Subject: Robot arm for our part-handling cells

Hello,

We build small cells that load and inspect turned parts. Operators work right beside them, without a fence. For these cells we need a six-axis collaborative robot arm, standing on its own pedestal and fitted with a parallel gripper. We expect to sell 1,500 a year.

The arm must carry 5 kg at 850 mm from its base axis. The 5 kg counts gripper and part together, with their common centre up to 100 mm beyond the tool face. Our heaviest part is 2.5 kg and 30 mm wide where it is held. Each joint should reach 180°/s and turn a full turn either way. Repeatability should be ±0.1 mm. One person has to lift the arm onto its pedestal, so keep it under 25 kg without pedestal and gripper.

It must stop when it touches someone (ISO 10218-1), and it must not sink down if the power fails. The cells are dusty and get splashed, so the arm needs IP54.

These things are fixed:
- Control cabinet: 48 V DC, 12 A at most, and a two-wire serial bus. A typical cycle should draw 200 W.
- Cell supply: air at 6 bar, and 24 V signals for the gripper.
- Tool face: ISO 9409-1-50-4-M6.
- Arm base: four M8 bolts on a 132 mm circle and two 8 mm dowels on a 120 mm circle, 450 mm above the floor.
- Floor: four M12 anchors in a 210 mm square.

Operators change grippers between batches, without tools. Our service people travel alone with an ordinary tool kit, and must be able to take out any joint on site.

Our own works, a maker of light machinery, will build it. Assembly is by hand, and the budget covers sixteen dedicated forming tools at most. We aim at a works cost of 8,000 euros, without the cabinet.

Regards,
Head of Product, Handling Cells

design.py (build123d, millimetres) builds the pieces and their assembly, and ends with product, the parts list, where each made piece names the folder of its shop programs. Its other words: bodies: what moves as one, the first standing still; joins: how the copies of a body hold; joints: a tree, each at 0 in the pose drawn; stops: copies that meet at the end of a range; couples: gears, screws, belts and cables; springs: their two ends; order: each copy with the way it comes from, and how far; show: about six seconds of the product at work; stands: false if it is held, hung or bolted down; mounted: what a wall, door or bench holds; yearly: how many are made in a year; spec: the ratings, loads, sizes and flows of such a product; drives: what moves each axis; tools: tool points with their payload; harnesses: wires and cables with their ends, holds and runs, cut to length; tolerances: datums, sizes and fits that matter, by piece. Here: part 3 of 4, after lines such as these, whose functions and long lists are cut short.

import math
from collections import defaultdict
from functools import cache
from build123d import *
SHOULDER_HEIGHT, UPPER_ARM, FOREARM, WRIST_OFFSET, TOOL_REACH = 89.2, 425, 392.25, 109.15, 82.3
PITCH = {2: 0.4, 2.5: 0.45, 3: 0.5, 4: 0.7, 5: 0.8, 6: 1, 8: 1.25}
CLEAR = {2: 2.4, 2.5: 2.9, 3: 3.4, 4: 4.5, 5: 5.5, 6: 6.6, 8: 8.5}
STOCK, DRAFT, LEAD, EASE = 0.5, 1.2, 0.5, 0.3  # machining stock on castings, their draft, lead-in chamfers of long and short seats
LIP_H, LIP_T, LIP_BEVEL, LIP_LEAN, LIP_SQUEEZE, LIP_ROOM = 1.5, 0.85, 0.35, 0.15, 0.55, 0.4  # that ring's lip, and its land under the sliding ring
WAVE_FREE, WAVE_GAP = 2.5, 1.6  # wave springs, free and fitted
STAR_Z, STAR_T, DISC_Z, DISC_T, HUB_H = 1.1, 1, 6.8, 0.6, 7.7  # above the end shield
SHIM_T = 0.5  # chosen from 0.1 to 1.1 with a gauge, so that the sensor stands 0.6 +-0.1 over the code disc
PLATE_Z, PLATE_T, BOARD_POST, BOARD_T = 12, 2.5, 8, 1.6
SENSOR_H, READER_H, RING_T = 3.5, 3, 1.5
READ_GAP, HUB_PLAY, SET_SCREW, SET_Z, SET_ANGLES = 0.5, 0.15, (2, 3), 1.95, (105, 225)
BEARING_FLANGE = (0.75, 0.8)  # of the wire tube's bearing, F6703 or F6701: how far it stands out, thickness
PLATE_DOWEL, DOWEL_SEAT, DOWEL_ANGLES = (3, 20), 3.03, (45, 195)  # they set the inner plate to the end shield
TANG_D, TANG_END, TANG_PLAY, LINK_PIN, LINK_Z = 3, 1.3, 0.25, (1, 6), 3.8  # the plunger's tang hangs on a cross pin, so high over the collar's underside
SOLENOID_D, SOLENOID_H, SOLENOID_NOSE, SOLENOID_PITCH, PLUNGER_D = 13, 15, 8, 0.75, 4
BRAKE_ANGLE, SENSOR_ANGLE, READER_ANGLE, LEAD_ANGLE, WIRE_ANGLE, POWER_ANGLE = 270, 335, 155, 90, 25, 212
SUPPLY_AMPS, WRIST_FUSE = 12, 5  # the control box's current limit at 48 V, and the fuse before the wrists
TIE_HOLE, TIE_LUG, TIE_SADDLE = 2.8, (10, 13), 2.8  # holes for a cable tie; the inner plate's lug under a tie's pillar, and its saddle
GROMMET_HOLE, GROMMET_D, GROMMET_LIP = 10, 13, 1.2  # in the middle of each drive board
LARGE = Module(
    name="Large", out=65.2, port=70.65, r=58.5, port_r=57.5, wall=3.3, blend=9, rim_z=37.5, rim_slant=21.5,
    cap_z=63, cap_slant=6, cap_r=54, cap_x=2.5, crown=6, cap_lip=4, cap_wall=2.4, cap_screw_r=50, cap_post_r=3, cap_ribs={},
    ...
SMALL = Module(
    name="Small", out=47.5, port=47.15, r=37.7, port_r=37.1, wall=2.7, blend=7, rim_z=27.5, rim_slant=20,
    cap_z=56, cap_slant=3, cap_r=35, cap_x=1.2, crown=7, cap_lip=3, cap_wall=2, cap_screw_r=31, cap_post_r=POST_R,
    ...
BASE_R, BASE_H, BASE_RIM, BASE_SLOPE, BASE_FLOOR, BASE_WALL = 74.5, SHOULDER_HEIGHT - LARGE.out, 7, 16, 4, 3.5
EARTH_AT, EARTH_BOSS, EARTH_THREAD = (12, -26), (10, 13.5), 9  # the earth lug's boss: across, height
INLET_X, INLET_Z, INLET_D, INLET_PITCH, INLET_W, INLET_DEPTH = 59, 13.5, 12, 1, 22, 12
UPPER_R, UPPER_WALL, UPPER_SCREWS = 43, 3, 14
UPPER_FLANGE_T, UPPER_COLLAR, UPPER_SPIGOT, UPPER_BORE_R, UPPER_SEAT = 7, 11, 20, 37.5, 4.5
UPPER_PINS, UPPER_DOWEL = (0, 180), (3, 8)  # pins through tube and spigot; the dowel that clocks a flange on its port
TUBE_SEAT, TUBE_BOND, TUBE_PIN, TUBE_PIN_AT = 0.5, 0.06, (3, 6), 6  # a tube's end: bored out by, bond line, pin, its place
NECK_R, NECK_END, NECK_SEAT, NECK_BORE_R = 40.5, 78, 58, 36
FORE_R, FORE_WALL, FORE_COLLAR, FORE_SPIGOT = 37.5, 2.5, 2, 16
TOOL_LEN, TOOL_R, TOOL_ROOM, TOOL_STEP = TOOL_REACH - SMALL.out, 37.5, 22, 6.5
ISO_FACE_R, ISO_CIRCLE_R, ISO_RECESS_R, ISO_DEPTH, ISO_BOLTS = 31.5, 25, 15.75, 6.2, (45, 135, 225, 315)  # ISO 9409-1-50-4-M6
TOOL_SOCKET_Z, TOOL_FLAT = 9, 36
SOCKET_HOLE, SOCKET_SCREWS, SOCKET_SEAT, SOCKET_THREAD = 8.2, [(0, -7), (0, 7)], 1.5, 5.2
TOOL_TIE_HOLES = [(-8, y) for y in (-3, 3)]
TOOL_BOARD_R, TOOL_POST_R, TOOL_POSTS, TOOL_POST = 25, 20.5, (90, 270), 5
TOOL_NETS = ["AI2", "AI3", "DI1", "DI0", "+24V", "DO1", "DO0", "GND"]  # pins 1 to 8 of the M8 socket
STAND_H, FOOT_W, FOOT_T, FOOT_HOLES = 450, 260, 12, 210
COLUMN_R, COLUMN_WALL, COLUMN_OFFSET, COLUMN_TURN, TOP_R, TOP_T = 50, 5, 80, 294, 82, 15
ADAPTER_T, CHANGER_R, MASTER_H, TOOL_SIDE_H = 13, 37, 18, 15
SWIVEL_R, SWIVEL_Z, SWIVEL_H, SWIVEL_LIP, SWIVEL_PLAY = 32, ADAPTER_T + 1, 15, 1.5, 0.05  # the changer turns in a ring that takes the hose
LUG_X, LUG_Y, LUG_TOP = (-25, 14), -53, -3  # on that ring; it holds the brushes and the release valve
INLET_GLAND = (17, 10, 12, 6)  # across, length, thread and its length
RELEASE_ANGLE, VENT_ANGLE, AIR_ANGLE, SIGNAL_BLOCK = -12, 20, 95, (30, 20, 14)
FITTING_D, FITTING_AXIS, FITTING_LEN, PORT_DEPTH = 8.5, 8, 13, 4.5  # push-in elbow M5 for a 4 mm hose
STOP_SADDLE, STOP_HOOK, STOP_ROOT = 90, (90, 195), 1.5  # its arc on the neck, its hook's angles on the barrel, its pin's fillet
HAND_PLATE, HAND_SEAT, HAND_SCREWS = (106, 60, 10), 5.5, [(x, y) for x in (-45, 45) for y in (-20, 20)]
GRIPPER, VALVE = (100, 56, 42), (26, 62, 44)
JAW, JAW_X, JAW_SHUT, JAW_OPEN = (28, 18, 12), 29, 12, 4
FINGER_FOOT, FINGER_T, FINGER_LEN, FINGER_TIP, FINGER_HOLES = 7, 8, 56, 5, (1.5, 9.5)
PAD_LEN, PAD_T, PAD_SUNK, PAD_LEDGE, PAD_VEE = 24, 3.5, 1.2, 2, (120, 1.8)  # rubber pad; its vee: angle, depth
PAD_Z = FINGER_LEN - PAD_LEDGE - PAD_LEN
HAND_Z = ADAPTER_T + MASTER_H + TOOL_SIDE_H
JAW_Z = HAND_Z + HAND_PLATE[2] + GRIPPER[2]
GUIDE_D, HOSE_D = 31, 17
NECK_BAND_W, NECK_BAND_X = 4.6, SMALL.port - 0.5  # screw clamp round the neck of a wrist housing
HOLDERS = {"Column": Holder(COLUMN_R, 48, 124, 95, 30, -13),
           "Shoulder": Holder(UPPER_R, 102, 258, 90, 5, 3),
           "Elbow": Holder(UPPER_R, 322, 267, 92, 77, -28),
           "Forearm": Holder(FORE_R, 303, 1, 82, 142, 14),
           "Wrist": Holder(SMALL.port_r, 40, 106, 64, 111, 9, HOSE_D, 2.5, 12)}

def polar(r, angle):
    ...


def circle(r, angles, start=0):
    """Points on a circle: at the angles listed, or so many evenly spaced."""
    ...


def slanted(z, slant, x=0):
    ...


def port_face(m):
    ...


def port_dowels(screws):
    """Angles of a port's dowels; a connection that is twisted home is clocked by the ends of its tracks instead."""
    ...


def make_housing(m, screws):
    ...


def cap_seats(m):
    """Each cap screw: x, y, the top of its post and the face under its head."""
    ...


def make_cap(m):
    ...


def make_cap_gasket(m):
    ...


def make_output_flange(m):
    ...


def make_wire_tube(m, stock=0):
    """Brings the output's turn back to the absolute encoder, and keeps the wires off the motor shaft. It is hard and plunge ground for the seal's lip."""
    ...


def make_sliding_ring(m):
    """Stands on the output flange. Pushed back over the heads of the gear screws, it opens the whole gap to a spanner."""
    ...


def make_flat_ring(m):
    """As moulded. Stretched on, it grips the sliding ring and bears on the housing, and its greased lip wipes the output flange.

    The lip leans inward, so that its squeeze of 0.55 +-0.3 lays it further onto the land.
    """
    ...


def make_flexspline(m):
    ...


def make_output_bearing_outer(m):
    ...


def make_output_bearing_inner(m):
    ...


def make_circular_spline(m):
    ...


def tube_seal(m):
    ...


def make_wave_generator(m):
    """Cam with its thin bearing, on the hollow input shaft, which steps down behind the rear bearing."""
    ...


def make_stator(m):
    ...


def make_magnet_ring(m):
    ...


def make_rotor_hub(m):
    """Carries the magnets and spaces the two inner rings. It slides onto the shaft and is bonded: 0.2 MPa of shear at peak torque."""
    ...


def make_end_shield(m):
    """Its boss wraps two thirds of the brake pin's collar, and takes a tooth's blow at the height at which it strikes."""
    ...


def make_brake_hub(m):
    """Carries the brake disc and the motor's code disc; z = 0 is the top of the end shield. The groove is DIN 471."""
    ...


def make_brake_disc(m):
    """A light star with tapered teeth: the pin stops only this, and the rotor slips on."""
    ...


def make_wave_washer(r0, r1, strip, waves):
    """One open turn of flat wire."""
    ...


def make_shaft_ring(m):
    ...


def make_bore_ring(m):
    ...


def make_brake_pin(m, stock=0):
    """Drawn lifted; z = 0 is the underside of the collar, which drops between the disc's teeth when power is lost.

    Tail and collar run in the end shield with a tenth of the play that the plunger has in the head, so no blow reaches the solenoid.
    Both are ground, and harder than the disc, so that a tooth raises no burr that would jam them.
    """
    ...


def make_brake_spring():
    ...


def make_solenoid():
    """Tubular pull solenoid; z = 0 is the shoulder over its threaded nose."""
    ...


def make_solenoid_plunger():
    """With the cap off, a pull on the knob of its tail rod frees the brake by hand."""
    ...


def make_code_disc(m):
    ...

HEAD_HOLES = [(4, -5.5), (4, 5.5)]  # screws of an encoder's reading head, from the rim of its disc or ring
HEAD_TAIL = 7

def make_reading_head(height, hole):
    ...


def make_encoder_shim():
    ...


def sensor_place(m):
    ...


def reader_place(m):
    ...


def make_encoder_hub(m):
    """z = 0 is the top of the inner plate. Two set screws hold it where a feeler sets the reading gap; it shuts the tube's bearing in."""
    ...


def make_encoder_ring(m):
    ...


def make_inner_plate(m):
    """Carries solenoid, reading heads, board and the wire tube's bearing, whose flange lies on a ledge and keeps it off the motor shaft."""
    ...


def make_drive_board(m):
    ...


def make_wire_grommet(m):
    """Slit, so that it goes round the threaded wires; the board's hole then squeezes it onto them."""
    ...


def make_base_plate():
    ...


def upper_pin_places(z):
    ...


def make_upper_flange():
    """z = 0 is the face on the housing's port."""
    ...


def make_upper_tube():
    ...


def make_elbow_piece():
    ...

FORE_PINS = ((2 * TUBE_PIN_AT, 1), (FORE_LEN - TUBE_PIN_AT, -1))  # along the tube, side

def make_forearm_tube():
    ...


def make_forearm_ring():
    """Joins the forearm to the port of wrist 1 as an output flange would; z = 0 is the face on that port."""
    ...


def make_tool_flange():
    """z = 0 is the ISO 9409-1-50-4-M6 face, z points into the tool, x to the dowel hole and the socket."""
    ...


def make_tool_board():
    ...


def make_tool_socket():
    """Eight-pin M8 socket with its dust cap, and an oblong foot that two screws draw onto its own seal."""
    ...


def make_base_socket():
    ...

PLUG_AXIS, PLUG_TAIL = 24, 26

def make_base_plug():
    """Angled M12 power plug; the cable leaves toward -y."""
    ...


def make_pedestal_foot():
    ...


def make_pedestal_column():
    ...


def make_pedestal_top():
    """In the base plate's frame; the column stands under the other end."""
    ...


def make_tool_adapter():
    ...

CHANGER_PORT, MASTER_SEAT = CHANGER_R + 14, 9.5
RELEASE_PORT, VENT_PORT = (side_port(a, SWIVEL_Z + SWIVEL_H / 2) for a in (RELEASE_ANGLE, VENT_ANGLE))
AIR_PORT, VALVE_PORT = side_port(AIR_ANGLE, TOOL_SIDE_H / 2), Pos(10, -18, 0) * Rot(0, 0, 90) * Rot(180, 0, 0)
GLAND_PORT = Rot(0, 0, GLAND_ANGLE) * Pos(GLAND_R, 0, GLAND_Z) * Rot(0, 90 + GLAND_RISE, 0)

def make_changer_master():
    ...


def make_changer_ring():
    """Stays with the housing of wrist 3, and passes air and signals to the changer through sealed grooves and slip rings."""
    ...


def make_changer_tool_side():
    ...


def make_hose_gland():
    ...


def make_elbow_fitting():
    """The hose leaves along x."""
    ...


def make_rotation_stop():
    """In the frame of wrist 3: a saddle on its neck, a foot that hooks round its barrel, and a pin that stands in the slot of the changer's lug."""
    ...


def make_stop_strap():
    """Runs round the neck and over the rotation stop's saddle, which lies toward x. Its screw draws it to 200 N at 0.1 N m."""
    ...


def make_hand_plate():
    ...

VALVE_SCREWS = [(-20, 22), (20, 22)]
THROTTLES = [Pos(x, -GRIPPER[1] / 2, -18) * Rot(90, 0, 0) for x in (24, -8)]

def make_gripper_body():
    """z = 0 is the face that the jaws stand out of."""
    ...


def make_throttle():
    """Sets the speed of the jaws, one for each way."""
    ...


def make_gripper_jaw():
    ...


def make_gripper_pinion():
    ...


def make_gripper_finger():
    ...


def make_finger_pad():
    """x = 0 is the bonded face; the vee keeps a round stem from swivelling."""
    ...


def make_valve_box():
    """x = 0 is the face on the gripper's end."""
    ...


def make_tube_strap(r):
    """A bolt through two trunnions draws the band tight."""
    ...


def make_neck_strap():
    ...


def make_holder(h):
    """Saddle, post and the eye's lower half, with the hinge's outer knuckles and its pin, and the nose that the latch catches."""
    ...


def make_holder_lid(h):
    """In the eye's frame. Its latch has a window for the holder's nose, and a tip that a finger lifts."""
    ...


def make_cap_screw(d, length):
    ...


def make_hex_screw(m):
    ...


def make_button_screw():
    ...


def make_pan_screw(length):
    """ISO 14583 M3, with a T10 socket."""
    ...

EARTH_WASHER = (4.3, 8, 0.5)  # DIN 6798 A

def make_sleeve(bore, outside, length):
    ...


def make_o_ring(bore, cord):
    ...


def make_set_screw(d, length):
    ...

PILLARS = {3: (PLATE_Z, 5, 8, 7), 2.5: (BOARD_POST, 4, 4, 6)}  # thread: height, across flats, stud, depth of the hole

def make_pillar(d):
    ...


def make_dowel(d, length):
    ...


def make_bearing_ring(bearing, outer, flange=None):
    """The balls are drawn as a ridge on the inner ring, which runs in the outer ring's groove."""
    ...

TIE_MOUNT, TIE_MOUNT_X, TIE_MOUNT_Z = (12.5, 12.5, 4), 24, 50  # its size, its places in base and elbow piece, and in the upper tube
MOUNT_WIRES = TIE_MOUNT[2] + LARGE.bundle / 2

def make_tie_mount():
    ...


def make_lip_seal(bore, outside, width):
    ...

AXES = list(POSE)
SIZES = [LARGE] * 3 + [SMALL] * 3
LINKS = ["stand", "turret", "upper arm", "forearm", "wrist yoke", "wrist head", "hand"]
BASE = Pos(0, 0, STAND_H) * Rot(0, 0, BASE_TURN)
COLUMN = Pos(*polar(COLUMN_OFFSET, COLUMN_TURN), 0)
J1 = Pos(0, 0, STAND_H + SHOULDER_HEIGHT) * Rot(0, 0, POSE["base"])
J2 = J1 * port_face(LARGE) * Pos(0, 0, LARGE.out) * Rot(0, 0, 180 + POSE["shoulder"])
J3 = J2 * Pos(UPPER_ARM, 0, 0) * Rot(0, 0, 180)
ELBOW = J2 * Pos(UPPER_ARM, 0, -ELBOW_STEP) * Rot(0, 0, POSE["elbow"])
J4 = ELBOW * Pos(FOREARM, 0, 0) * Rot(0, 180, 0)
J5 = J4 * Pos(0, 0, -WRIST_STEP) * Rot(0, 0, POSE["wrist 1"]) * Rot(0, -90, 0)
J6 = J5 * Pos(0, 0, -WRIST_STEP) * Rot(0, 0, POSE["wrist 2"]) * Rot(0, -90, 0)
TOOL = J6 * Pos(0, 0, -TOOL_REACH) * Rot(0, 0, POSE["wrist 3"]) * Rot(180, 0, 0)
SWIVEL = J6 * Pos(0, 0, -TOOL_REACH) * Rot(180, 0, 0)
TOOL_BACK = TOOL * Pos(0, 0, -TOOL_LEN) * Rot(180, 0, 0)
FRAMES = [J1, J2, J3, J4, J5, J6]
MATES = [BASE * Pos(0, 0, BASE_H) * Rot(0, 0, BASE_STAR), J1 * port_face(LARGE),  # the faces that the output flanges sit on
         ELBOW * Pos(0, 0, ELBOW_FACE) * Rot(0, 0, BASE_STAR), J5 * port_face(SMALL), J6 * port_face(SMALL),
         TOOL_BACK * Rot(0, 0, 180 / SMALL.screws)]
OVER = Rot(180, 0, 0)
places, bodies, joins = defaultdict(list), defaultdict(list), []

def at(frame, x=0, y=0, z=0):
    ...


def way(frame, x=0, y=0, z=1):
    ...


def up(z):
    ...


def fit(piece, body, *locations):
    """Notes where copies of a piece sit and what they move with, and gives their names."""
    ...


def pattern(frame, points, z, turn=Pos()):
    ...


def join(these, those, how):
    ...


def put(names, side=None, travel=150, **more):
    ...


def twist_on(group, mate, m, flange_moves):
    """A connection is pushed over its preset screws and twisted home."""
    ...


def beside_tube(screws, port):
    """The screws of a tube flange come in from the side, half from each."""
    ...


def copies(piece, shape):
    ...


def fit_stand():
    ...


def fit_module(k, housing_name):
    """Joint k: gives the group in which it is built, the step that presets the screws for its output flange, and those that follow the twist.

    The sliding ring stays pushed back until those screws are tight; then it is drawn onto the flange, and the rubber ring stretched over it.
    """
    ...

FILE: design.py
def fit_cap(k):
    m, frame, case = SIZES[k], FRAMES[k], LINKS[k + (k < 2)]
    gasket = fit(f"{m.name} cap gasket", case, frame * slanted(m.rim_z, m.rim_slant).location)
    cap = fit(f"{m.name} cap", case, frame)
    screws = [fit(f"Cap screw {length}", case, frame * Pos(x, y, seat))[0]
              for (x, y, _, seat), (_, length) in zip(cap_seats(m), m.cap_screws.values())]
    join(gasket, cap, "glue")
    return [{"group": f"{AXES[k]} cap", "steps": [put(cap), put(gasket, way(frame, z=-1), 55)]},
            put([f"@{AXES[k]} cap"], way(frame), 55), put(screws, way(frame), 55)]


def fit_arm():
    housings = ["Base housing", "Arm housing", "Arm housing"] + ["Wrist housing"] * 3
    module, preset, shut = zip(*(fit_module(k, name) for k, name in enumerate(housings)))
    ports = [J2 * port_face(LARGE), J3 * port_face(LARGE)]
    flanges = fit("Upper flange", "upper arm", *ports)
    upper = fit("Upper tube", "upper arm", ports[0] * up(UPPER_COLLAR))
    screws = [fit("Upper flange screw", "upper arm", *pattern(p, circle(LARGE.screw_r, UPPER_SCREWS), UPPER_SEAT)) for p in ports]
    join(flanges, upper, "glue")  # 1.5 MPa of shear at peak torque
    # Both tubes cure in a jig that holds the axes at their ends parallel. Through that jig's bushes each pin's hole is then drilled
    # and reamed in both pieces at once, and the swarf is blown out before any wire goes in.
    lock_places = [p * place * up(UPPER_R - 0.2 - TUBE_PIN[1]) for p in ports for place in upper_pin_places(UPPER_COLLAR + TUBE_PIN_AT)]
    locks = fit("Upper pin", "upper arm", *lock_places)
    join(locks, upper, "press")  # they back the bond
    dowels = [fit("Upper dowel", "upper arm", *pattern(p, circle(LARGE.screw_r, port_dowels(UPPER_SCREWS)), -UPPER_DOWEL[1] / 2)) for p in ports]
    for dowel, flange in zip(dowels, flanges):
        join(dowel, [flange], "press")
    mount, elbow_mount = fit("Tie mount", "upper arm", TUBE_MOUNT), fit("Tie mount", "forearm", ELBOW_MOUNT)
    join(mount, upper, "glue")
    neck, wrist = ELBOW * Pos(NECK_SEAT, 0, 0) * Rot(0, 90, 0), J4 * port_face(SMALL)
    elbow, tube, ring = fit("Elbow piece", "forearm", ELBOW), fit("Forearm tube", "forearm", neck), fit("Forearm ring", "forearm", wrist)
    pin_places = [neck * up(z) * Rot(0, 90 * side, 0) * up(r - 0.3 - TUBE_PIN[1]) for (z, side), r in zip(FORE_PINS, (NECK_R, FORE_R))]
    pins = fit("Forearm pin", "forearm", *pin_places)
    wrist_screws = fit("Small connection screw", "forearm", *pattern(wrist, circle(SMALL.screw_r, SMALL.screws), SMALL.flange_t))
    flat = fit("Small flat ring", "forearm", wrist * up(SMALL.bright - LIP_SQUEEZE))
    join(tube, elbow + ring, "glue")
    join(elbow_mount, elbow, "glue")
    join(pins, tube, "press")  # each also passes the elbow piece or the ring, and backs the bond
    join(flat, ring, "press")  # it holds by its stretch
    tool, socket = fit("Tool flange", "hand", TOOL), fit("Tool socket", "hand", TOOL_SOCKET)
    socket_screws = fit("Socket screw", "hand", *pattern(TOOL_SOCKET, SOCKET_SCREWS, SOCKET_SEAT))
    posts, floor = circle(TOOL_POST_R, TOOL_POSTS), TOOL_BACK * up(-TOOL_ROOM)
    inside = (fit("Tool board spacer", "hand", *pattern(floor, posts, 0)), fit("Tool board", "hand", floor * up(TOOL_POST)),
              fit("Tool board screw", "hand", *pattern(floor, posts, TOOL_POST + BOARD_T)))
    return [preset[0], module[0], twist_on("base module", MATES[0], LARGE, True), *shut[0],
            preset[1], module[1], twist_on("shoulder module", MATES[1], LARGE, True), *shut[1],
            {"group": "upper tube", "steps": [put(upper), put(mount, way(ports[0])),
                                              *(put([f], way(p, z=-1)) for f, p in zip(flanges, ports)),
                                              *(put([pin], way(p), 20) for pin, p in zip(locks, lock_places)),
                                              *(put(dowel, way(p, z=-1), 20) for dowel, p in zip(dowels, ports))]},
            put(["@upper tube"], way(ports[0]), 20), *beside_tube(screws[0], ports[0]),
            module[2], put(["@elbow module"], way(ports[0]), 20), *beside_tube(screws[1], ports[1]),
            {"group": "lower arm", "steps": [put(elbow), put(elbow_mount, way(ELBOW)), put(tube, way(neck)), put(ring, way(neck)),
                                             *(put([pin], way(p), 20) for pin, p in zip(pins, pin_places)), preset[2],
                                             {**module[3], "steps": module[3]["steps"] + [put(wrist_screws, way(wrist), 20)]},
                                             twist_on("wrist 1 module", wrist, SMALL, False),
                                             put(flat, in_place="opened")]},  # it waits on the tube and is stretched into its gap
            twist_on("lower arm", MATES[2], LARGE, False), *shut[2],
            {**module[4], "steps": module[4]["steps"] + [preset[3]]}, twist_on("wrist 2 module", MATES[3], SMALL, False), *shut[3],
            {**module[5], "steps": module[5]["steps"] + [preset[4]]}, twist_on("wrist 3 module", MATES[4], SMALL, False), *shut[4],
            {"group": "tool end", "steps": [put(tool), *(put(names, way(floor), 40) for names in inside),
                                            put(socket, way(TOOL_SOCKET), 20), put(socket_screws, way(TOOL_SOCKET), 20), preset[5]]},
            twist_on("tool end", MATES[5], SMALL, False), *shut[5],
            *(step for k in range(6) for step in fit_cap(k))]

def fit_hand():
    down, bolts, face = way(TOOL), circle(ISO_CIRCLE_R, ISO_BOLTS), TOOL * up(JAW_Z)
    dowel, adapter = fit("Tool dowel", "hand", TOOL * Pos(ISO_CIRCLE_R, 0, -5.5)), fit("Tool adapter", "hand", TOOL)
    join(dowel, adapter, "press")
    strap = fit("Stop strap", "wrist head", J6 * Pos(NECK_BAND_X, 0, 0) * Rot(0, 90, 0) * Rot(0, 0, 90))
    join(strap, ["Wrist housing-3"], "clamp")
    stop = fit("Rotation stop", "wrist head", J6)
    master = fit("Changer master", "hand", TOOL * up(ADAPTER_T)) + fit("Changer ring", "wrist head", SWIVEL)
    fittings = [put(fit(piece, "wrist head", SWIVEL * port), way(SWIVEL * port), 20)
                for piece, port in (("Hose gland", GLAND_PORT), ("Elbow fitting", RELEASE_PORT), ("Changer vent", VENT_PORT))]
    master_screws = fit("Tool screw", "hand", *pattern(TOOL, bolts, ADAPTER_T + MASTER_SEAT))
    side = fit("Changer tool side", "hand", TOOL_SIDE)
    plate = fit("Hand plate", "hand", TOOL * up(HAND_Z + HAND_PLATE[2]) * OVER)
    plate_screws = fit("Hand screw", "hand", *pattern(TOOL, bolts, HAND_Z + HAND_PLATE[2] - HAND_SEAT))
    body_screws = fit("Hand screw", "hand", *pattern(TOOL, HAND_SCREWS, HAND_Z + HAND_SEAT, OVER))
    gripper, fingers = fit("Gripper body", "hand", face), []
    gripper += fit("Gripper pinion", "pinion", face * up(1 - JAW[2]))
    for body, angle in (("front jaw", 0), ("rear jaw", 180)):
        jaw = face * Rot(0, 0, angle) * Pos(JAW_X, 0, 0)
        gripper += fit("Gripper jaw", body, jaw)
        finger, pad = fit("Gripper finger", body, jaw * up(1)), fit("Finger pad", body, jaw * Pos(PAD_SUNK - JAW[0] / 2, 0, 1 + PAD_Z))
        join(pad, finger, "glue")
        fingers += [{"group": f"{body} finger", "steps": [put(finger), put(pad, way(jaw, -1, 0, 0))]}, put([f"@{body} finger"], down),
                    put(fit("Finger screw", body, *pattern(jaw, [(x, 0) for x in FINGER_HOLES], 1 + FINGER_FOOT)), down)]
    valve = fit("Valve box", "hand", VALVE_BOX)
    valve_screws = fit("Valve screw", "hand", *(VALVE_BOX * Pos(14, y, z) * Rot(0, 90, 0) for y, z in VALVE_SCREWS))
    outward = way(TOOL, 1, 0, 0)
    return [{"group": "adapter", "steps": [put(adapter), put(dowel, down)]}, put(["@adapter"], down, 30),
            put(stop, way(J6, *polar(1, STOP_HOOK[1] - 90), 0), 10), put(strap, in_place="opened"),
            {"group": "changer", "steps": [put(master), *fittings]}, put(["@changer"], down, 30), put(master_screws, down, 50),
            {"group": "gripper", "steps": [put(side), put(plate, down), put(plate_screws, down), put(gripper, down),
                                           put(body_screws, way(TOOL, z=-1)), *fingers,
                                           put(valve, outward), put(valve_screws, outward),
                                           put(fit("Throttle", "hand", *(face * port for port in THROTTLES)), way(TOOL, 0, -1, 0)),
                                           *(put(fit("Elbow fitting", "hand", port), way(port), 20) for port in HAND_PORTS)]},
            put(["@gripper"], down, 30)]


def fit_holders():
    steps = []
    for name, h in HOLDERS.items():
        tube, body, frame = CARRIERS[name]
        seat = frame * h.seat
        strap = fit(f"{name} strap", body, seat * up(h.band_z))
        join(strap, [tube], "clamp")
        holder = fit(f"{name} holder", body, seat) + fit("Guide lid" if h.d == GUIDE_D else "Hose lid", body, seat * h.eye)
        steps += [put(strap, in_place="opened"), put(holder, way(seat, 1, 0, 0), 60)]
    return steps


EARTH = BASE * Pos(*EARTH_AT, EARTH_BOSS[1])
INLET = BASE * Pos(INLET_X, 0, INLET_Z) * Rot(0, 90, 0)
TUBE_MOUNT = J3 * port_face(LARGE) * Rot(0, 0, 90) * Pos(UPPER_R - UPPER_WALL - 0.5, 0, TIE_MOUNT_Z) * Rot(0, -90, 0)
ELBOW_MOUNT = ELBOW * Pos(TIE_MOUNT_X + TIE_MOUNT[0] / 2, 0, 0.75 - NECK_BORE_R) * Rot(0, 1.3, 0)
TOOL_SOCKET = TOOL * Pos(TOOL_FLAT, 0, TOOL_SOCKET_Z - TOOL_LEN) * Rot(0, 90, 0)
VALVE_BOX = TOOL * Pos(GRIPPER[0] / 2, 0, JAW_Z - GRIPPER[2])
TOOL_SIDE = TOOL * up(ADAPTER_T + MASTER_H)
HAND_PORTS = [TOOL_SIDE * AIR_PORT, VALVE_BOX * VALVE_PORT]
CARRIERS = {"Column": ("Pedestal column-1", "stand", COLUMN * Rot(0, -90, 0)),  # each holder's tube, its body, and a frame with x along it
            "Shoulder": ("Upper tube-1", "upper arm", J2), "Elbow": ("Upper tube-1", "upper arm", J2),
            "Forearm": ("Forearm tube-1", "forearm", ELBOW), "Wrist": ("Wrist housing-2", "wrist yoke", J5)}
order = fit_stand() + fit_arm() + fit_hand() + fit_holders()


# ================================================================ wiring
# 48 V and RS-485 are chained from board to board through the hollow shafts. The control box's 600 W supply limits the current to
# 12 A, and the controller shares that among the joints. The elbow's board feeds wrists and tool behind a 5 A fuse (J9).
# Each drive board makes 3.3 V at 0.3 A for itself and both encoders (J7, J8). It drives its motor with a three-phase bridge (J5),
# whose shunts also guard the winding against overload, and its solenoid behind a 0.75 A fuse with two switches in series (J6).
# The tool board, behind 1 A, makes 12 or 24 V at 0.6 A for the M8 socket, and either digital output can sink all of it.
# The hand takes its 24 V and its air from the cell.
# An emergency stop is of category 1: the motors halt the arm, and after 0.5 s at most the control box cuts the 48 V and the bus.
# A silent bus opens each brake's second switch in 10 ms, so the pins drop even if a falling arm feeds the rail or a controller hangs.
WIRE_SETS = [("AWG16", SUPPLY_AMPS, 252), ("AWG16", SUPPLY_AMPS, 203), ("AWG16", SUPPLY_AMPS, 300),  # power wire, amps, length between the holds
             ("AWG22", WRIST_FUSE, 215), ("AWG22", 3, 140), ("AWG22", 1.8, 140), ("AWG22", 0.5, 116)]
TAILS = {"inlet": (24, 25), "Large shaft": (28, 18), "Large port": (17, 31), "Large outlet": (19, 18),  # from a hold to its power and bus plugs
         "upper tube": (118, 132), "Small shaft": (15, 15), "Small port": (13, 28), "tool": (20, 18)}
FOREARM_WIRES = 372
SPADES = {"by": "spade 4.8", "keyed": "wire colour"}
LEAD_LENGTHS = {"Large": (52, 13, 45, 45), "Small": (55, 12, 34, 31)}


def board(k, ref, **more):
    return {"board": f"{SIZES[k].name} drive board-{k % 3 + 1}", "ref": ref, **more}


def end(copy, by, frame, **more):
    """A wire end at the frame's origin that leaves along its z."""
    return {"on": copy, "by": by, "at": at(frame), "out": way(frame), "row": way(frame, 0, 1, 0), **more}


def spots(k, angle, *points):
    """Points (radius, z) in the half plane at that angle of joint k."""
    return [at(FRAMES[k], *polar(r, angle), z) for r, z in points]


def radial(k, angle, sign=1):
    return way(FRAMES[k], *polar(sign, angle), 0)


def hold(how, copy, frame, *point, along=(0, 0, 1)):
    return {how: copy, "at": at(frame, *point), "along": way(frame, *along), "after": copy}


def inlet_side():
    """A side of a wire set: the name of its tails, their power and bus ends, its hold, and the way on from there.

    In the base the wires lie in a loop, which shares the twist with the stretch in the shaft.
    """
    ends = [end("Base socket-1", "lead", INLET * Pos(x, 0, -INLET_DEPTH) * OVER, pitch=3) for x in (2, -2)]
    z = BASE_FLOOR + MOUNT_WIRES
    loop = [at(BASE, *point) for point in ((6, 16, z), (-14, 27, z), (-32, 12, z), (-18, -2, z + 2))]
    return "inlet", ends, hold("tie", "Tie mount-1", BASE, TIE_MOUNT_X, 0, z, along=(1, 0, 0)), loop


def shaft_side(k):
    """Through the grommet in the board, and down the hollow shaft."""
    m, grommet = SIZES[k], f"Large wire grommet-{k + 1}" if k < 2 else f"Small wire grommet-{k - 1}"
    spades = {**SPADES, "out": radial(k, POWER_ANGLE, -1)} if m is LARGE else {"keyed": "lead length"}
    name, power = ("outlet", board(k, "J9", after=grommet)) if AXES[k] == "elbow" else ("shaft", board(k, "J1", **spades, after=grommet))
    return (f"{m.name} {name}", [power, board(k, "J3", keyed="lead length", after=grommet)],
            hold("by", grommet, FRAMES[k], 0, 0, m.board_z + BOARD_T / 2), spots(k, 0, (0, 0), (0, -m.out)))


def port_side(k):
    """Round the board's edge, tied to the pillar there, and past the motor to the side port."""
    m, step = SIZES[k], "@elbow module" if AXES[k] == "elbow" else board(k, "J2")["board"]
    spades = {**SPADES, "out": radial(k, WIRE_ANGLE)} if m is LARGE else {"keyed": "lead length"}
    plugs = [board(k, "J2", **spades, after=step), board(k, "J4", keyed="lead length", after=step)]
    if AXES[k] == "elbow":  # its wires come up the arm, and are tied in the tube's end
        return "upper tube", plugs, {**hold("tie", "Tie mount-2", TUBE_MOUNT, 0, 0, MOUNT_WIRES, along=(1, 0, 0)), "after": "@upper tube"}, []
    tie = hold("tie", f"Board pillar-{4 * k + 4}", FRAMES[k], *polar(m.tie_r + TIE_SADDLE + m.bundle / 2 + LEAD, WIRE_ANGLE), m.plate_top + 3,
               along=(*polar(-0.15, WIRE_ANGLE), 1))
    beyond = {"base": [at(J1, *point) for point in ((52, 26, -6), (55, 12, -18), (58, -1, -8))],  # a loop that shares the shoulder's twist
              "wrist 1": [at(ELBOW, FOREARM - 2 * m.port)]}
    return f"{m.name} port", plugs, tie, spots(k, WIRE_ANGLE, (m.shield_r, m.deck - 6)) + beyond.get(AXES[k], [])


def tool_side():
    """A loop over the tool board, then tied down on it."""
    floor = TOOL_BACK * up(TOOL_POST + BOARD_T - TOOL_ROOM)
    tie = hold("tie", "Tool board-1", floor, TOOL_TIE_HOLES[0][0], 0, SMALL.bundle / 2, along=(1, 0, 0))
    return "tool", [{"board": "Tool board-1", "ref": ref} for ref in ("J1", "J3")], tie, [at(floor, 5, 0, 3), at(floor, 7, 0, 10)]


def wire_set(k):
    """The power pair and the twisted bus pair that feed board k; the seventh board is the tool's.

    The bus pair is twisted from plug to plug, one turn in 20 mm, and laid up with the power pair at one turn in 60 mm.
    They are fine-stranded wires, held on both sides of the joint, so that its turn twists their length and not their crimps.
    A set is tied and plugged into its first piece on the bench, and threaded through the next as the two are joined.
    """
    sides = [inlet_side(), shaft_side(0), port_side(0), shaft_side(1), port_side(1),
             *(side(n) for n in range(2, 6) for side in (port_side, shaft_side)), tool_side()]
    size, amps, length = WIRE_SETS[k]
    ends, holds, runs, ways = {}, {}, [], []
    for side, (tails, (power, bus), grip, points) in zip(("from", "to"), sides[2 * k:2 * k + 2]):
        ends |= {f"{side} power": power, f"{side} bus": bus}
        holds[f"{side} hold"] = grip
        past = spots(k, WIRE_ANGLE, (LARGE.board_r + 1, LARGE.board_z), (LARGE.shield_r + 3, LARGE.deck + 2)) if tails == "upper tube" else []
        runs += [[f"{side} power", TAILS[tails][0], *past, f"{side} hold"],
                 {"via": [f"{side} bus", TAILS[tails][1], *past, f"{side} hold"], "cover": "twisted"}]
        ways.append(points)
    start = ["from hold", length, *ways[0]]
    if k == 3:  # the elbow's twist ends at a tie in the elbow piece
        holds["elbow"] = {**hold("tie", "Tie mount-3", ELBOW_MOUNT, 0, 0, TIE_MOUNT[2] + SMALL.bundle / 2, along=(1, 0, 0)), "after": "@wrist 1 module"}
        runs.append({"via": [*start, "elbow"], "cover": "twisted"})
        start = ["elbow", FOREARM_WIRES]
    runs.append({"via": [*start, *ways[1][::-1], "to hold"], "cover": "twisted"})
    rail = {3: "+48V_WRIST>+48V", 6: "+48V>+48V_IN"}.get(k, "+48V")
    cores = [(rail, "power.1", size, "red", amps), ("GND", "power.2", size, "black", amps),
             ("RS485_A", "bus.1", "AWG26", "white", 0.05), ("RS485_B", "bus.2", "AWG26", "black", 0.05)]
    return {"name": f"{(AXES + ['tool'])[k]} wire set", "after": holds["from hold" if k < 3 else "to hold"]["after"],
            "ends": ends, "holds": holds, "runs": runs,
            "wires": [[net, f"from {pin}", f"to {pin}", f"{gauge} PTFE flex {colour}", load] for net, pin, gauge, colour, load in cores]}


def joint_leads(k):
    """Motor, solenoid and both reading heads come with their leads, which plug into the joint's board."""
    m, frame, large, outward = SIZES[k], FRAMES[k], SIZES[k] is LARGE, Rot(0, 90, 0)
    supply, rim = [("+3V3", "red"), ("GND", "black")], (m.board_r + 0.5, m.board_z + 1)
    leads = [
        ("motor", f"{m.name} stator-{k % 3 + 1}", Rot(0, 0, LEAD_ANGLE) * Pos(m.stator_r - 3, 0, m.coil_top) * Rot(0, 10, 0), "J5",
         spots(k, LEAD_ANGLE, (m.stator_r, m.deck + STAR_Z), rim),
         [("U", "blue"), ("V", "yellow"), ("W", "red")], "AWG16 PTFE" if large else "AWG24 silicone", m.amps, 2.2),
        ("brake", f"Brake solenoid-{k + 1}", Rot(0, 0, BRAKE_ANGLE) * Pos(m.pin_r - 5.5, 0, m.plate_top + SOLENOID_H), "J6", [],
         [("COIL", "red"), ("BRAKE", "blue")], "AWG28 PTFE", 0.09, 1),
        ("motor encoder", f"Encoder sensor-{k + 1}", sensor_place(m) * Pos(HEAD_TAIL, 0, m.plate_z - SHIM_T - SENSOR_H / 2) * outward, "J7",
         spots(k, SENSOR_ANGLE, (m.stator_r + 3, m.plate_z + 1), rim), supply + [("ENC_A", "yellow"), ("ENC_B", "white")], "AWG30 PTFE", 0.03, 1),
        ("output encoder", f"Encoder reader-{k + 1}", reader_place(m) * Pos(HEAD_TAIL, 0, m.plate_top + READER_H / 2) * outward, "J8",
         spots(k, READER_ANGLE, rim), supply + [("SSI_CLK", "green"), ("SSI_DATA", "blue")], "AWG30 PTFE", 0.1, 1)]
    plugs = {"motor": {**SPADES, "out": radial(k, LEAD_ANGLE)} if large else {"fitted_in_place": True}}
    return [{"name": f"{AXES[k]} {name}", "after": board(k, ref)["board"],
             "ends": {"unit": end(copy, "lead", frame * place, pitch=pitch),
                      "plug": board(k, ref, **plugs.get(name, {"keyed": "lead length"}))},
             "runs": [["unit", length, *points, "plug"]],
             "wires": [[net, f"unit.{pin}", f"plug.{pin}", f"{size} {colour}", amps] for pin, (net, colour) in enumerate(cores, 1)]}
            for (name, copy, place, ref, points, cores, size, amps, pitch), length in zip(leads, LEAD_LENGTHS[m.name])]


def tool_leads():
    colours = ("white", "brown", "green", "yellow", "grey", "pink", "blue", "red")
    tags = TOOL_SOCKET * up(-7) * OVER
    pins = {str(pin): at(tags, x, y) for pin, (x, y) in enumerate(circle(1.7, 7) + [(0, 0)], 1)}
    return {"name": "tool socket", "after": "Tool socket-1",
            "ends": {"socket": end("Tool socket-1", "lead", tags, pins=pins), "plug": {"board": "Tool board-1", "ref": "J2", "fitted_in_place": True}},
            "runs": [["socket", 20, "plug"]],
            "wires": [[net, f"socket.{pin}", f"plug.{pin}", f"AWG30 PTFE {colour}", 0.6 if pin >= 5 else 0.1]
                      for pin, (net, colour) in enumerate(zip(TOOL_NETS, colours), 1)]}


def earth_lead():
    """Bonds the base to the cable's earth and screen; bare connection faces and preloaded roller bearings carry static on from there."""
    return {"name": "earth lead", "after": "Earth screw-1",
            "ends": {"socket": end("Base socket-1", "lead", INLET * Pos(0, -3.8, -INLET_DEPTH) * OVER),
                     "lug": {"on": "Earth screw-1", "by": "ring M4", "at": at(EARTH, z=EARTH_WASHER[2]), "out": way(EARTH, 1, 0.5, 0), "row": way(EARTH)}},
            "runs": [["socket", 34, "lug"]], "wires": [["PE", "socket.5", "lug.1", "AWG16 PTFE green-yellow"]]}


def base_cable():
    # the grey cable runs on for 6 m to the control box
    tail = INLET * Pos(0, -PLUG_TAIL, 3 + PLUG_AXIS) * Rot(90, 0, 0)
    x, y, _ = at(tail, z=46)
    return {"name": "base cable",
            "ends": {"plug": end("Base socket-1", "M12 power 5", tail, drawn="Base plug-1"), "box": {"by": "open", "at": [x, y, 0], "out": [0, 0, 1]}},
            "runs": [["plug", 500, [x, y, STAND_H - 50], "box"]],
            "cables": [{"kind": "grey 3x1.5 + 2x0.34 screened twisted pair cable", "d": 7, "from": "plug", "to": "box",
                        "cores": [["+48V", "1", "1", "red", SUPPLY_AMPS], ["GND", "3", "3", "black", SUPPLY_AMPS],
                                  ["PE", "5", "5", "green-yellow", 0], ["PE", "5", "5", "bare screen drain 0.34 mm2", 0],
                                  ["RS485_A", "2", "2", "white 0.34 mm2", 0.05], ["RS485_B", "4", "4", "blue 0.34 mm2", 0.05]]}]}


AIR = {"kind": "black PU hose 4x2.5", "d": 4, "from": "a", "to": "b"}
SIGNALS = {"kind": "4x0.14 robot cable", "d": 3.6, "from": "a", "to": "b", "amps": 0.1}  # 0 V, both valves, the two-wire jaw sensor
GUIDE, HOSE = "conduit 23", "grey conduit 12"
DRESS_RUNS = [  # cover, from, free length, the fitter's way, to; the loops are the reserve for each axis
    ("spiral", "a", 215, [60, 70, 16], "Column"),
    (GUIDE, "Column", 2040, [-140, -115, 190], [-285, -245, 225], [-385, -410, 190], [-370, -590, 130], [-215, -700, 110],
     [-40, -655, 165], [40, -515, 270], [25, -360, 390], [-45, -220, 510], "Shoulder"),
    (GUIDE, "Shoulder", 272, [-200, -60, 785], "Elbow"),
    (GUIDE, "Elbow", 1130, [-145, 165, 825], [-130, 270, 830], [-150, 375, 845], [-195, 470, 850], [-260, 555, 830],
     [-320, 610, 760], [-355, 615, 665], [-340, 560, 575], [-285, 475, 540], "Forearm"),
    (HOSE, "Forearm", 750, [-110, 345, 555], [-115, 425, 520], [-160, 500, 515], [-230, 560, 520], [-315, 585, 535],
     [-355, 515, 560], [-345, 425, 565], "Wrist"),
    (HOSE, "Wrist", 655, [-280, 270, 505], [-255, 300, 440], [-255, 370, 405], [-280, 445, 395], [-325, 505, 405],
     [-395, 535, 415], [-465, 505, 415], "b")]


def dress_pack():
    """Air and signals for the hand: a black guide from the column's foot round the elbow's side, then a grey hose to the tool changer.

    One loop serves base and shoulder; elbow, wrist 1 and wrist 2 have one each, and wrist 3 turns in the changer's ring.
    """
    holds = {name: hold("by", f"{name} holder-1", CARRIERS[name][2] * h.seat * h.eye) for name, h in HOLDERS.items()}
    return {"name": "dress pack", "holds": holds, "cables": [AIR, SIGNALS],
            "ends": {"a": {"by": "open", "at": [140, 135, 5], "out": [-0.8, -0.6, 0]},
                     "b": end("Hose gland-1", "fitting", SWIVEL * GLAND_PORT * up(INLET_GLAND[1]))},
            "runs": [{"via": via, "cover": cover} for cover, *via in DRESS_RUNS]}


def hand_leads():
    """The changer's own release air, and what it passes on: air and the coil's lead to the valve box, the sensor's lead to the gripper."""
    release, air, valve = (end(f"Elbow fitting-{k + 1}", "fitting", port * Pos(FITTING_LEN, 0, FITTING_AXIS) * Rot(0, 90, 0))
                           for k, port in enumerate(places["Elbow fitting"]))
    lug = SWIVEL * Pos(LUG_X[1], LUG_Y + 6, SWIVEL_Z + SWIVEL_H - 5) * Rot(0, 90, 0)
    block = TOOL_SIDE * Pos(0, -CHANGER_PORT, TOOL_SIDE_H / 2)
    cover = TOOL * Pos(-GRIPPER[0] / 2 - 10, -GRIPPER[1] / 2, JAW_Z - GRIPPER[2] / 2) * Rot(90, 0, 0)
    coil = VALVE_BOX * Pos(VALVE[0] / 2, VALVE[1] / 2, VALVE[2] - 8) * Rot(-90, 0, 0)
    round_changer = [(38, -30, 42), (47, 0, 43), (46, 27, 43), (48, 42, 54), (54, 54, 68), (60, 58, 81), (63, 48, 91)]
    return [{"name": "release air", "cables": [AIR], "ends": {"a": end("Changer ring-1", "fitting", lug), "b": release}, "runs": [["a", 41, "b"]]},
            {"name": "valve air", "cables": [AIR], "ends": {"a": air, "b": valve}, "runs": [["a", 95, at(TOOL, 40, 48, 40), at(TOOL, 59, 28, 44), "b"]]},
            {"name": "valve lead", "cables": [{"kind": "2x0.25 cable", "d": 3.6, "from": "a", "to": "b", "amps": 0.05}],
             "ends": {"a": end("Changer tool side-1", "mould", block * Pos(SIGNAL_BLOCK[0] / 2, 7, 0) * Rot(0, 90, 0)), "b": end("Valve box-1", "mould", coil)},
             "runs": [["a", 180, *(at(TOOL, *point) for point in round_changer), "b"]]},
            {"name": "jaw sensor lead", "cables": [SIGNALS],
             "ends": {"a": end("Changer tool side-1", "mould", block * Rot(90, 0, 0)), "b": end("Gripper body-1", "mould", cover)},
             "runs": [{"via": ["a", 160, at(TOOL, -35, -90, 55), "b"], "cover": "grey conduit 10"}]}]


harnesses = [*(lead for k in range(6) for lead in joint_leads(k)), tool_leads(),
             *(wire_set(k) for k in range(7)), earth_lead(), base_cable(), dress_pack(), *hand_leads()]

if __name__ == "__main__":
    assembly = Compound(children=[
        *copies("Pedestal foot", make_pedestal_foot()),  # Pedestal foot
        *copies("Pedestal column", make_pedestal_column()),  # Pedestal column
        *copies("Pedestal top", make_pedestal_top()),  # Pedestal top
        *copies("Base plate", make_base_plate()),  # Base plate
        *copies("Base socket", make_base_socket()),  # Base socket
        *copies("Base plug", make_base_plug()),  # Base plug
        *copies("Base dowel", make_dowel(8, 16)),  # Base dowel
        *copies("Base bolt", make_cap_screw(8, 20)),  # Base bolt
        *copies("Earth washer", make_sleeve(*EARTH_WASHER)),  # Earth washer
        *copies("Earth screw", make_cap_screw(4, 8)),  # Earth screw
        *copies("Base housing", make_housing(LARGE, LARGE.screws)),  # Base housing
        *copies("Arm housing", make_housing(LARGE, UPPER_SCREWS)),  # Arm housing
        *copies("Wrist housing", make_housing(SMALL, SMALL.screws)),  # Wrist housing
        *copies("Large cap", make_cap(LARGE)),  # Large cap
        *copies("Large cap gasket", make_cap_gasket(LARGE)),  # Large cap gasket
        *copies("Large output flange", make_output_flange(LARGE)),  # Large output flange
        *copies("Large wire tube", make_wire_tube(LARGE)),  # Large wire tube
        *copies("Large sliding ring", make_sliding_ring(LARGE)),  # Large sliding ring
        *copies("Large flat ring", make_flat_ring(LARGE)),  # Large flat ring
        *copies("Large flexspline", make_flexspline(LARGE)),  # Large flexspline
        *copies("Large output bearing outer", make_output_bearing_outer(LARGE)),  # Large output bearing outer
        *copies("Large output bearing inner", make_output_bearing_inner(LARGE)),  # Large output bearing inner
        *copies("Large circular spline", make_circular_spline(LARGE)),  # Large circular spline
        *copies("Large wave generator", make_wave_generator(LARGE)),  # Large wave generator
        *copies("Large stator", make_stator(LARGE)),  # Large stator
        *copies("Large magnet ring", make_magnet_ring(LARGE)),  # Large magnet ring
        *copies("Large rotor hub", make_rotor_hub(LARGE)),  # Large rotor hub
        *copies("Large end shield", make_end_shield(LARGE)),  # Large end shield
        *copies("Large brake hub", make_brake_hub(LARGE)),  # Large brake hub
        *copies("Large brake disc", make_brake_disc(LARGE)),  # Large brake disc
        *copies("Large snap ring", make_shaft_ring(LARGE)),  # Large snap ring
        *copies("Large bearing snap ring", make_bore_ring(LARGE)),  # Large bearing snap ring
        *copies("Large brake pin", make_brake_pin(LARGE)),  # Large brake pin
        *copies("Large tube bearing outer", make_bearing_ring(LARGE.tube_bearing, True, BEARING_FLANGE)),  # Large tube bearing outer
        *copies("Large tube bearing inner", make_bearing_ring(LARGE.tube_bearing, False)),  # Large tube bearing inner
        *copies("Large encoder hub", make_encoder_hub(LARGE)),  # Large encoder hub
        *copies("Large encoder ring", make_encoder_ring(LARGE)),  # Large encoder ring
        *copies("Large inner plate", make_inner_plate(LARGE)),  # Large inner plate
        *copies("Large drive board", make_drive_board(LARGE)),  # Large drive board
        *copies("Large encoder disc", make_code_disc(LARGE)),  # Large encoder disc
        *copies("Large shaft bearing outer", make_bearing_ring(LARGE.bearing, True)),  # Large shaft bearing outer
        *copies("Large shaft bearing inner", make_bearing_ring(LARGE.bearing, False)),  # Large shaft bearing inner
        *copies("Large shaft seal", make_lip_seal(*LARGE.seal)),  # Large shaft seal
        *copies("Large tube seal", make_lip_seal(*tube_seal(LARGE))),  # Large tube seal
        *copies("Large gear O-ring", make_o_ring(*LARGE.gear_ring)),  # Large gear O-ring
        *copies("Large flange O-ring", make_o_ring(*LARGE.flange_ring)),  # Large flange O-ring
        *copies("Large bearing wave washer", make_wave_washer(LARGE.bearing[1] / 2 - 2, LARGE.bearing[1] / 2 - 0.1, LARGE.preload_strip, LARGE.waves)),  # Large bearing wave washer
        *copies("Large brake wave washer", make_wave_washer(LARGE.hub_r + 0.1, LARGE.hub_r + 2.5, LARGE.clutch_strip, LARGE.waves)),  # Large brake wave washer
        *copies("Large gear screw", make_cap_screw(LARGE.screw, LARGE.gear_screw_len)),  # Large gear screw
        *copies("Large spline screw", make_cap_screw(LARGE.screw, LARGE.spline_screw_len)),  # Large spline screw
        *copies("Large connection screw", make_hex_screw(LARGE)),  # Large connection screw
        *copies("Small cap", make_cap(SMALL)),  # Small cap
        *copies("Small cap gasket", make_cap_gasket(SMALL)),  # Small cap gasket
        *copies("Small output flange", make_output_flange(SMALL)),  # Small output flange
        *copies("Small wire tube", make_wire_tube(SMALL)),  # Small wire tube
        *copies("Small sliding ring", make_sliding_ring(SMALL)),  # Small sliding ring
        *copies("Small flat ring", make_flat_ring(SMALL)),  # Small flat ring
        *copies("Small flexspline", make_flexspline(SMALL)),  # Small flexspline
        *copies("Small output bearing outer", make_output_bearing_outer(SMALL)),  # Small output bearing outer
        *copies("Small output bearing inner", make_output_bearing_inner(SMALL)),  # Small output bearing inner
        *copies("Small circular spline", make_circular_spline(SMALL)),  # Small circular spline
        *copies("Small wave generator", make_wave_generator(SMALL)),  # Small wave generator
        *copies("Small stator", make_stator(SMALL)),  # Small stator
        *copies("Small magnet ring", make_magnet_ring(SMALL)),  # Small magnet ring
        *copies("Small rotor hub", make_rotor_hub(SMALL)),  # Small rotor hub
        *copies("Small end shield", make_end_shield(SMALL)),  # Small end shield
        *copies("Small brake hub", make_brake_hub(SMALL)),  # Small brake hub
        *copies("Small brake disc", make_brake_disc(SMALL)),  # Small brake disc
        *copies("Small snap ring", make_shaft_ring(SMALL)),  # Small snap ring
        *copies("Small bearing snap ring", make_bore_ring(SMALL)),  # Small bearing snap ring
        *copies("Small brake pin", make_brake_pin(SMALL)),  # Small brake pin
        *copies("Small tube bearing outer", make_bearing_ring(SMALL.tube_bearing, True, BEARING_FLANGE)),  # Small tube bearing outer
        *copies("Small tube bearing inner", make_bearing_ring(SMALL.tube_bearing, False)),  # Small tube bearing inner
        *copies("Small encoder hub", make_encoder_hub(SMALL)),  # Small encoder hub
        *copies("Small encoder ring", make_encoder_ring(SMALL)),  # Small encoder ring
        *copies("Small inner plate", make_inner_plate(SMALL)),  # Small inner plate
        *copies("Small drive board", make_drive_board(SMALL)),  # Small drive board
        *copies("Small encoder disc", make_code_disc(SMALL)),  # Small encoder disc
        *copies("Small shaft bearing outer", make_bearing_ring(SMALL.bearing, True)),  # Small shaft bearing outer
        *copies("Small shaft bearing inner", make_bearing_ring(SMALL.bearing, False)),  # Small shaft bearing inner
        *copies("Small shaft seal", make_lip_seal(*SMALL.seal)),  # Small shaft seal
        *copies("Small tube seal", make_lip_seal(*tube_seal(SMALL))),  # Small tube seal
        *copies("Small gear O-ring", make_o_ring(*SMALL.gear_ring)),  # Small gear O-ring
        *copies("Small flange O-ring", make_o_ring(*SMALL.flange_ring)),  # Small flange O-ring
        *copies("Small bearing wave washer", make_wave_washer(SMALL.bearing[1] / 2 - 2, SMALL.bearing[1] / 2 - 0.1, SMALL.preload_strip, SMALL.waves)),  # Small bearing wave washer
        *copies("Small brake wave washer", make_wave_washer(SMALL.hub_r + 0.1, SMALL.hub_r + 2.5, SMALL.clutch_strip, SMALL.waves)),  # Small brake wave washer
        *copies("Small gear screw", make_cap_screw(SMALL.screw, SMALL.gear_screw_len)),  # Small gear screw
        *copies("Small spline screw", make_cap_screw(SMALL.screw, SMALL.spline_screw_len)),  # Small spline screw
        *copies("Small connection screw", make_hex_screw(SMALL)),  # Small connection screw
        *copies("Brake solenoid", make_solenoid()),  # Brake solenoid
        *copies("Encoder sensor", make_reading_head(SENSOR_H, 2.5)),  # Encoder sensor
        *copies("Encoder shim", make_encoder_shim()),  # Encoder shim
        *copies("Encoder reader", make_reading_head(READER_H, CLEAR[2.5])),  # Encoder reader
        *copies("Plate pillar", make_pillar(3)),  # Plate pillar
        *copies("Board pillar", make_pillar(2.5)),  # Board pillar
        *copies("Plate screw", make_button_screw()),  # Plate screw
        *copies("Board screw", make_cap_screw(2.5, 6)),  # Board screw
        *copies("Cap screw 10", make_pan_screw(10)),  # Cap screw 10
        *copies("Cap screw 16", make_pan_screw(16)),  # Cap screw 16
        *copies("Cap screw 30", make_pan_screw(30)),  # Cap screw 30
        *copies("Solenoid plunger", make_solenoid_plunger()),  # Solenoid plunger
        *copies("Plunger pin", make_sleeve(0.6, *LINK_PIN)),  # Plunger pin
        *copies("Brake spring", make_brake_spring()),  # Brake spring
        *copies("Grease plug", make_set_screw(3, 4)),  # Grease plug
        *copies("Hub set screw", make_set_screw(*SET_SCREW)),  # Hub set screw
        *copies("Plate dowel", make_dowel(*PLATE_DOWEL)),  # Plate dowel
        *copies("Large wire grommet", make_wire_grommet(LARGE)),  # Large wire grommet
        *copies("Small wire grommet", make_wire_grommet(SMALL)),  # Small wire grommet
        *copies("Tie mount", make_tie_mount()),  # Tie mount
        *copies("Upper flange", make_upper_flange()),  # Upper flange
        *copies("Upper tube", make_upper_tube()),  # Upper tube
        *copies("Elbow piece", make_elbow_piece()),  # Elbow piece
        *copies("Forearm tube", make_forearm_tube()),  # Forearm tube
        *copies("Forearm ring", make_forearm_ring()),  # Forearm ring
        *copies("Tool flange", make_tool_flange()),  # Tool flange
        *copies("Tool board", make_tool_board()),  # Tool board
        *copies("Tool socket", make_tool_socket()),  # Tool socket
        *copies("Tool adapter", make_tool_adapter()),  # Tool adapter
        *copies("Changer master", make_changer_master()),  # Changer master
        *copies("Changer tool side", make_changer_tool_side()),  # Changer tool side

        *copies("Changer ring", make_changer_ring()),  # Changer ring
        *copies("Changer vent", make_throttle()),  # Changer vent
        *copies("Hose gland", make_hose_gland()),  # Hose gland
        *copies("Elbow fitting", make_elbow_fitting()),  # Elbow fitting
        *copies("Rotation stop", make_rotation_stop()),  # Rotation stop
        *copies("Stop strap", make_stop_strap()),  # Stop strap
        *copies("Hand plate", make_hand_plate()),  # Hand plate
        *copies("Gripper body", make_gripper_body()),  # Gripper body
        *copies("Gripper jaw", make_gripper_jaw()),  # Gripper jaw
        *copies("Gripper pinion", make_gripper_pinion()),  # Gripper pinion
        *copies("Gripper finger", make_gripper_finger()),  # Gripper finger
        *copies("Finger pad", make_finger_pad()),  # Finger pad
        *copies("Throttle", make_throttle()),  # Throttle
        *copies("Valve box", make_valve_box()),  # Valve box
        *copies("Upper flange screw", make_cap_screw(4, 12)),  # Upper flange screw
        *copies("Upper pin", make_dowel(*TUBE_PIN)),  # Upper pin
        *copies("Upper dowel", make_dowel(*UPPER_DOWEL)),  # Upper dowel
        *copies("Socket screw", make_cap_screw(2, 6)),  # Socket screw
        *copies("Forearm pin", make_dowel(*TUBE_PIN)),  # Forearm pin
        *copies("Tool board spacer", make_sleeve(2.7, 5, TOOL_POST)),  # Tool board spacer
        *copies("Tool board screw", make_cap_screw(2.5, 12)),  # Tool board screw
        *copies("Tool dowel", make_dowel(6, 24)),  # Tool dowel
        *copies("Tool screw", make_cap_screw(6, 30)),  # Tool screw
        *copies("Hand screw", make_cap_screw(5, 16)),  # Hand screw
        *copies("Finger screw", make_cap_screw(4, 12)),  # Finger screw
        *copies("Valve screw", make_cap_screw(4, 20)),  # Valve screw
        *copies("Column strap", make_tube_strap(COLUMN_R)),  # Column strap
        *copies("Shoulder strap", make_tube_strap(UPPER_R)),  # Shoulder strap
        *copies("Elbow strap", make_tube_strap(UPPER_R)),  # Elbow strap
        *copies("Forearm strap", make_tube_strap(FORE_R)),  # Forearm strap
        *copies("Wrist strap", make_neck_strap()),  # Wrist strap
        *copies("Column holder", make_holder(HOLDERS["Column"])),  # Column holder
        *copies("Shoulder holder", make_holder(HOLDERS["Shoulder"])),  # Shoulder holder
        *copies("Elbow holder", make_holder(HOLDERS["Elbow"])),  # Elbow holder
        *copies("Forearm holder", make_holder(HOLDERS["Forearm"])),  # Forearm holder
        *copies("Wrist holder", make_holder(HOLDERS["Wrist"])),  # Wrist holder
        *copies("Guide lid", make_holder_lid(HOLDERS["Elbow"])),  # Guide lid
        *copies("Hose lid", make_holder_lid(HOLDERS["Wrist"])),  # Hose lid
    ])


# ================================================================ the product
GREY, BLUE, WHITE, BRIGHT = "#6f6e69 paint", "#93bdd0 plastic", "#dcdfdc paint", "aluminium"
ALLOY, DIE_CAST = "aluminium 6061-T6", "aluminium A380"


def made(material, finish, *names):
    return {name: {"folder": name.lower().replace(" ", "_"), "material": material, "finish": finish} for name in names}


def bought(name, material, finish, grams, *threads, **more):
    return {"bought": name, "material": material, "finish": finish, **({"grams": grams} if grams else {}),
            **({"threads": threads} if threads else {}), **more}


def thread(male, d, start, end, pitch=None):
    return {"male": male, "d": d, "pitch": pitch or PITCH[d], "from": list(start), "to": list(end)}


def holes(d, points, z0, z1):
    return [thread(False, d, (x, y, z0), (x, y, z1)) for x, y in points]


def air_ports(*ports):
    return [thread(False, 5, at(port), at(port, z=-PORT_DEPTH)) for port in ports]


def module_pieces(m):
    gear = f"high-torque strain wave reducer size {m.gear}, hollow hat type, ratio 100, with crossed roller bearing"
    motor = f"frameless servo motor {2 * m.stator_r:g} x {m.stack}, 48 V {m.motor}"
    race_z = m.gear_z + m.spline_h
    race_holes = holes(m.screw, circle(m.spline_screw_r, m.spline_screws), race_z, race_z + 2.5 * m.screw)
    units = {
        **{part: bought(gear, "steel", "steel", m.grams[part]) for part in ("flexspline", "output bearing outer", "circular spline", "wave generator")},
        "output bearing inner": bought(gear, "steel", "steel", m.grams["output bearing inner"], *race_holes),
        "stator": bought(motor, "steel", "copper", m.grams["stator"]),
        "magnet ring": bought(motor, "steel", "blackened steel", m.grams["magnet ring"]),
        "shaft bearing outer": {"bought": f"BEARING {m.bearing_no}"},
        "shaft bearing inner": {"bought": f"BEARING {m.bearing_no}"},
        "bearing snap ring": bought(f"snap ring for bores SB {m.bearing[1]} x {m.snap[2]}", "spring steel", "blackened steel", None, flexible=True),
        **{f"tube bearing {ring}": bought("flanged thin-section ball bearing {:g} x {:g} x {:g}, shielded".format(*m.tube_bearing), "steel", "steel", None)
           for ring in ("outer", "inner")},
        "shaft seal": bought("radial lip seal {:g} x {:g} x {:g} NBR".format(*m.seal), "rubber NBR", "black rubber", 2),
        "tube seal": bought("low-friction lip seal {:g} x {:g} x {:g} NBR".format(*tube_seal(m)), "rubber NBR", "black rubber", 1),
        **{f"{place} O-ring": {"bought": "ORING {:g}x{:g}".format(*size), "material": "rubber NBR"}
           for place, size in (("gear", m.gear_ring), ("flange", m.flange_ring))},
        "bearing wave washer": bought(f"wave spring washer for a {m.bearing[1]} mm bore, {WAVE_FREE} free, {m.preload} N at {WAVE_GAP}",
                                      "spring steel", "steel", None, flexible=True),
        "brake wave washer": bought(f"wave spring washer for a {2 * m.hub_r} mm shaft, {WAVE_FREE} free, {m.clutch} N at {WAVE_GAP}, "
                                    f"brake slips at {m.slip} N m", "spring steel", "steel", None, flexible=True),
        "snap ring": bought(f"circlip DIN 471 {2 * m.hub_r} x {m.clip[1]}", "spring steel", "blackened steel", None, flexible=True),
        "encoder disc": bought(f"reflective code disc {2 * m.disc_r} mm for an optical encoder", "stainless steel 304", "chrome", None),
        "encoder ring": bought(f"magnetic ring {2 * m.ring_r} mm for an absolute encoder", "steel", "blackened steel", 6),
        "wire grommet": bought(f"slit strain relief grommet for a {GROMMET_HOLE} mm hole and a {m.bundle} mm bundle", "rubber NBR", "black rubber", 0.5, flexible=True),
        "gear screw": {"bought": f"ISO4762 M{m.screw}x{m.gear_screw_len}"},
        "spline screw": {"bought": f"ISO4762 M{m.screw}x{m.spline_screw_len}"},
        "connection screw": bought(f"hexagon head screw with captive washer ISO 10644 M{m.screw}x{m.screw_len} 10.9", "steel", "zinc steel",
                                   m.screw - 2, thread(True, m.screw, (0, 0, 0), (0, 0, m.washer[1] - m.screw_len)))}

    def own(*parts):
        return [f"{m.name} {part}" for part in parts]

    return {**dict(zip(own(*units), units.values())),
            **made(ALLOY, BRIGHT, *own("output flange", "end shield", "encoder hub", "inner plate")),
            **made("steel C45", "blackened steel", *own("wire tube")),
            **made("free-cutting steel 11SMnPb30", "blackened steel", *own("rotor hub", "brake hub")),
            **made("spring steel", "blackened steel", *own("brake disc")),
            **made("alloy steel 42CrMo4", "blackened steel", *own("brake pin")),
            **made("PTFE", "white plastic", *own("sliding ring")),
            **made("rubber NBR", "black rubber", *own("flat ring")),
            **made("foam", "black rubber", *own("cap gasket")),
            **made("PC-ABS", BLUE, *own("cap")),
            **made("FR4", "green plastic", *own("drive board"))}


# The board pulls the 96 ohm coil in with 48 V for 0.1 s and holds it at a sixth of the duty, 0.7 W. The spring gives 0.30 N dropped and
# 0.64 N lifted; pin and plunger weigh 0.06 N. With the coil at 110 C the pull at full stroke is still 0.8 N, over twice that load.
SOLENOID = "tubular pull solenoid 13 x 15 with tang and tail rod, 12 V 1.5 W, 3 mm stroke, 1.5 N at full stroke when pulsed at 48 V"
CHANGER = "swivel tool changer ISO 9409-1-50-4-M6, spring locked, with release valve and rotary feed-through for air and signals"
GRIPPER_UNIT = "pneumatic parallel gripper, 20 mm cylinder with 100 N closing spring, rack and pinion, 6 bar, with position sensor"
GUIDE_HOLDER = "adjustable cable guide holder with hinged lid, latch and bolted clamp band"
HOSE_HOLDER = "adjustable hose holder with hinged lid, latch and narrow steel screw clamp"
ROTATION_STOP = "rotation stop for a swivel tool changer, with narrow steel screw clamp"
ELBOW_FITTING, THROTTLE = "push-in swivel elbow fitting M5 for 4 mm hose", "screw-in flow control valve M5"
PORT_STUD = thread(True, 5, (0, 0, 0), (0, 0, -4))
# Screws inside the joints and in the hand go in with thread lock; the caps' screws and the earth screw go in dry
pieces = {
    **module_pieces(LARGE), **module_pieces(SMALL),
    **made(DIE_CAST, GREY, "Base housing", "Arm housing", "Wrist housing", "Elbow piece"),
    **made(DIE_CAST, BRIGHT, "Base plate"),
    **made(ALLOY, BRIGHT, "Upper flange", "Upper tube", "Forearm tube", "Forearm ring", "Tool flange", "Hand plate", "Gripper finger"),
    **made(ALLOY, "#948b70 anodised aluminium", "Tool adapter"),
    **made("mild steel S235", WHITE, "Pedestal foot", "Pedestal column", "Pedestal top"),
    **made("rubber NBR", "black rubber", "Finger pad"),
    **made("stainless steel 304", "stainless steel", "Brake spring", "Encoder shim"),
    **made("FR4", "green plastic", "Tool board"),
    "Brake solenoid": bought(SOLENOID, "steel", "zinc steel", 12, thread(True, SOLENOID_NOSE, (0, 0, 0), (0, 0, -PLATE_T), SOLENOID_PITCH)),
    "Solenoid plunger": bought(SOLENOID, "steel", "steel", 2),
    "Plunger pin": bought("spring pin ISO 8752 {} x {}".format(*LINK_PIN), "spring steel", "blackened steel", None),
    "Earth washer": bought("serrated lock washer DIN 6798 A 4.3", "spring steel", "zinc steel", None),
    **{f"Cap screw {length}": bought(f"hexalobular pan head screw ISO 14583 M3x{length}, T10", "steel", "zinc steel", None,
                                     thread(True, 3, (0, 0, 0), (0, 0, -length))) for length in (10, 16, 30)},
    "Encoder sensor": bought("optical encoder sensor 3.3 V, two channels", "PBT-GF30", "black plastic", 2, *holes(2.5, HEAD_HOLES, SENSOR_H, 0)),
    "Encoder reader": bought("magnetic absolute encoder reading head 3.3 V, SSI", "PBT-GF30", "blue plastic", 2),
    **{name: bought(f"hexagon spacer M{d} x {PILLARS[d][0]}, male and female", "brass", "brass", None,
                    thread(True, d, (0, 0, 0), (0, 0, -PILLARS[d][2])), *holes(d, [(0, 0)], PILLARS[d][0], PILLARS[d][0] - PILLARS[d][3]))
       for name, d in (("Plate pillar", 3), ("Board pillar", 2.5))},
    "Tool board spacer": bought("spacer sleeve 2.7 x 5 x 5", "brass", "brass", 0.5),
    "Tool socket": bought("M8 flange socket, 8 pins, with seal and dust cap", "brass", "chrome", 10),
    "Tie mount": bought("self-adhesive cable tie mount 12.5 x 12.5", "PA6", "white plastic", 0.3),
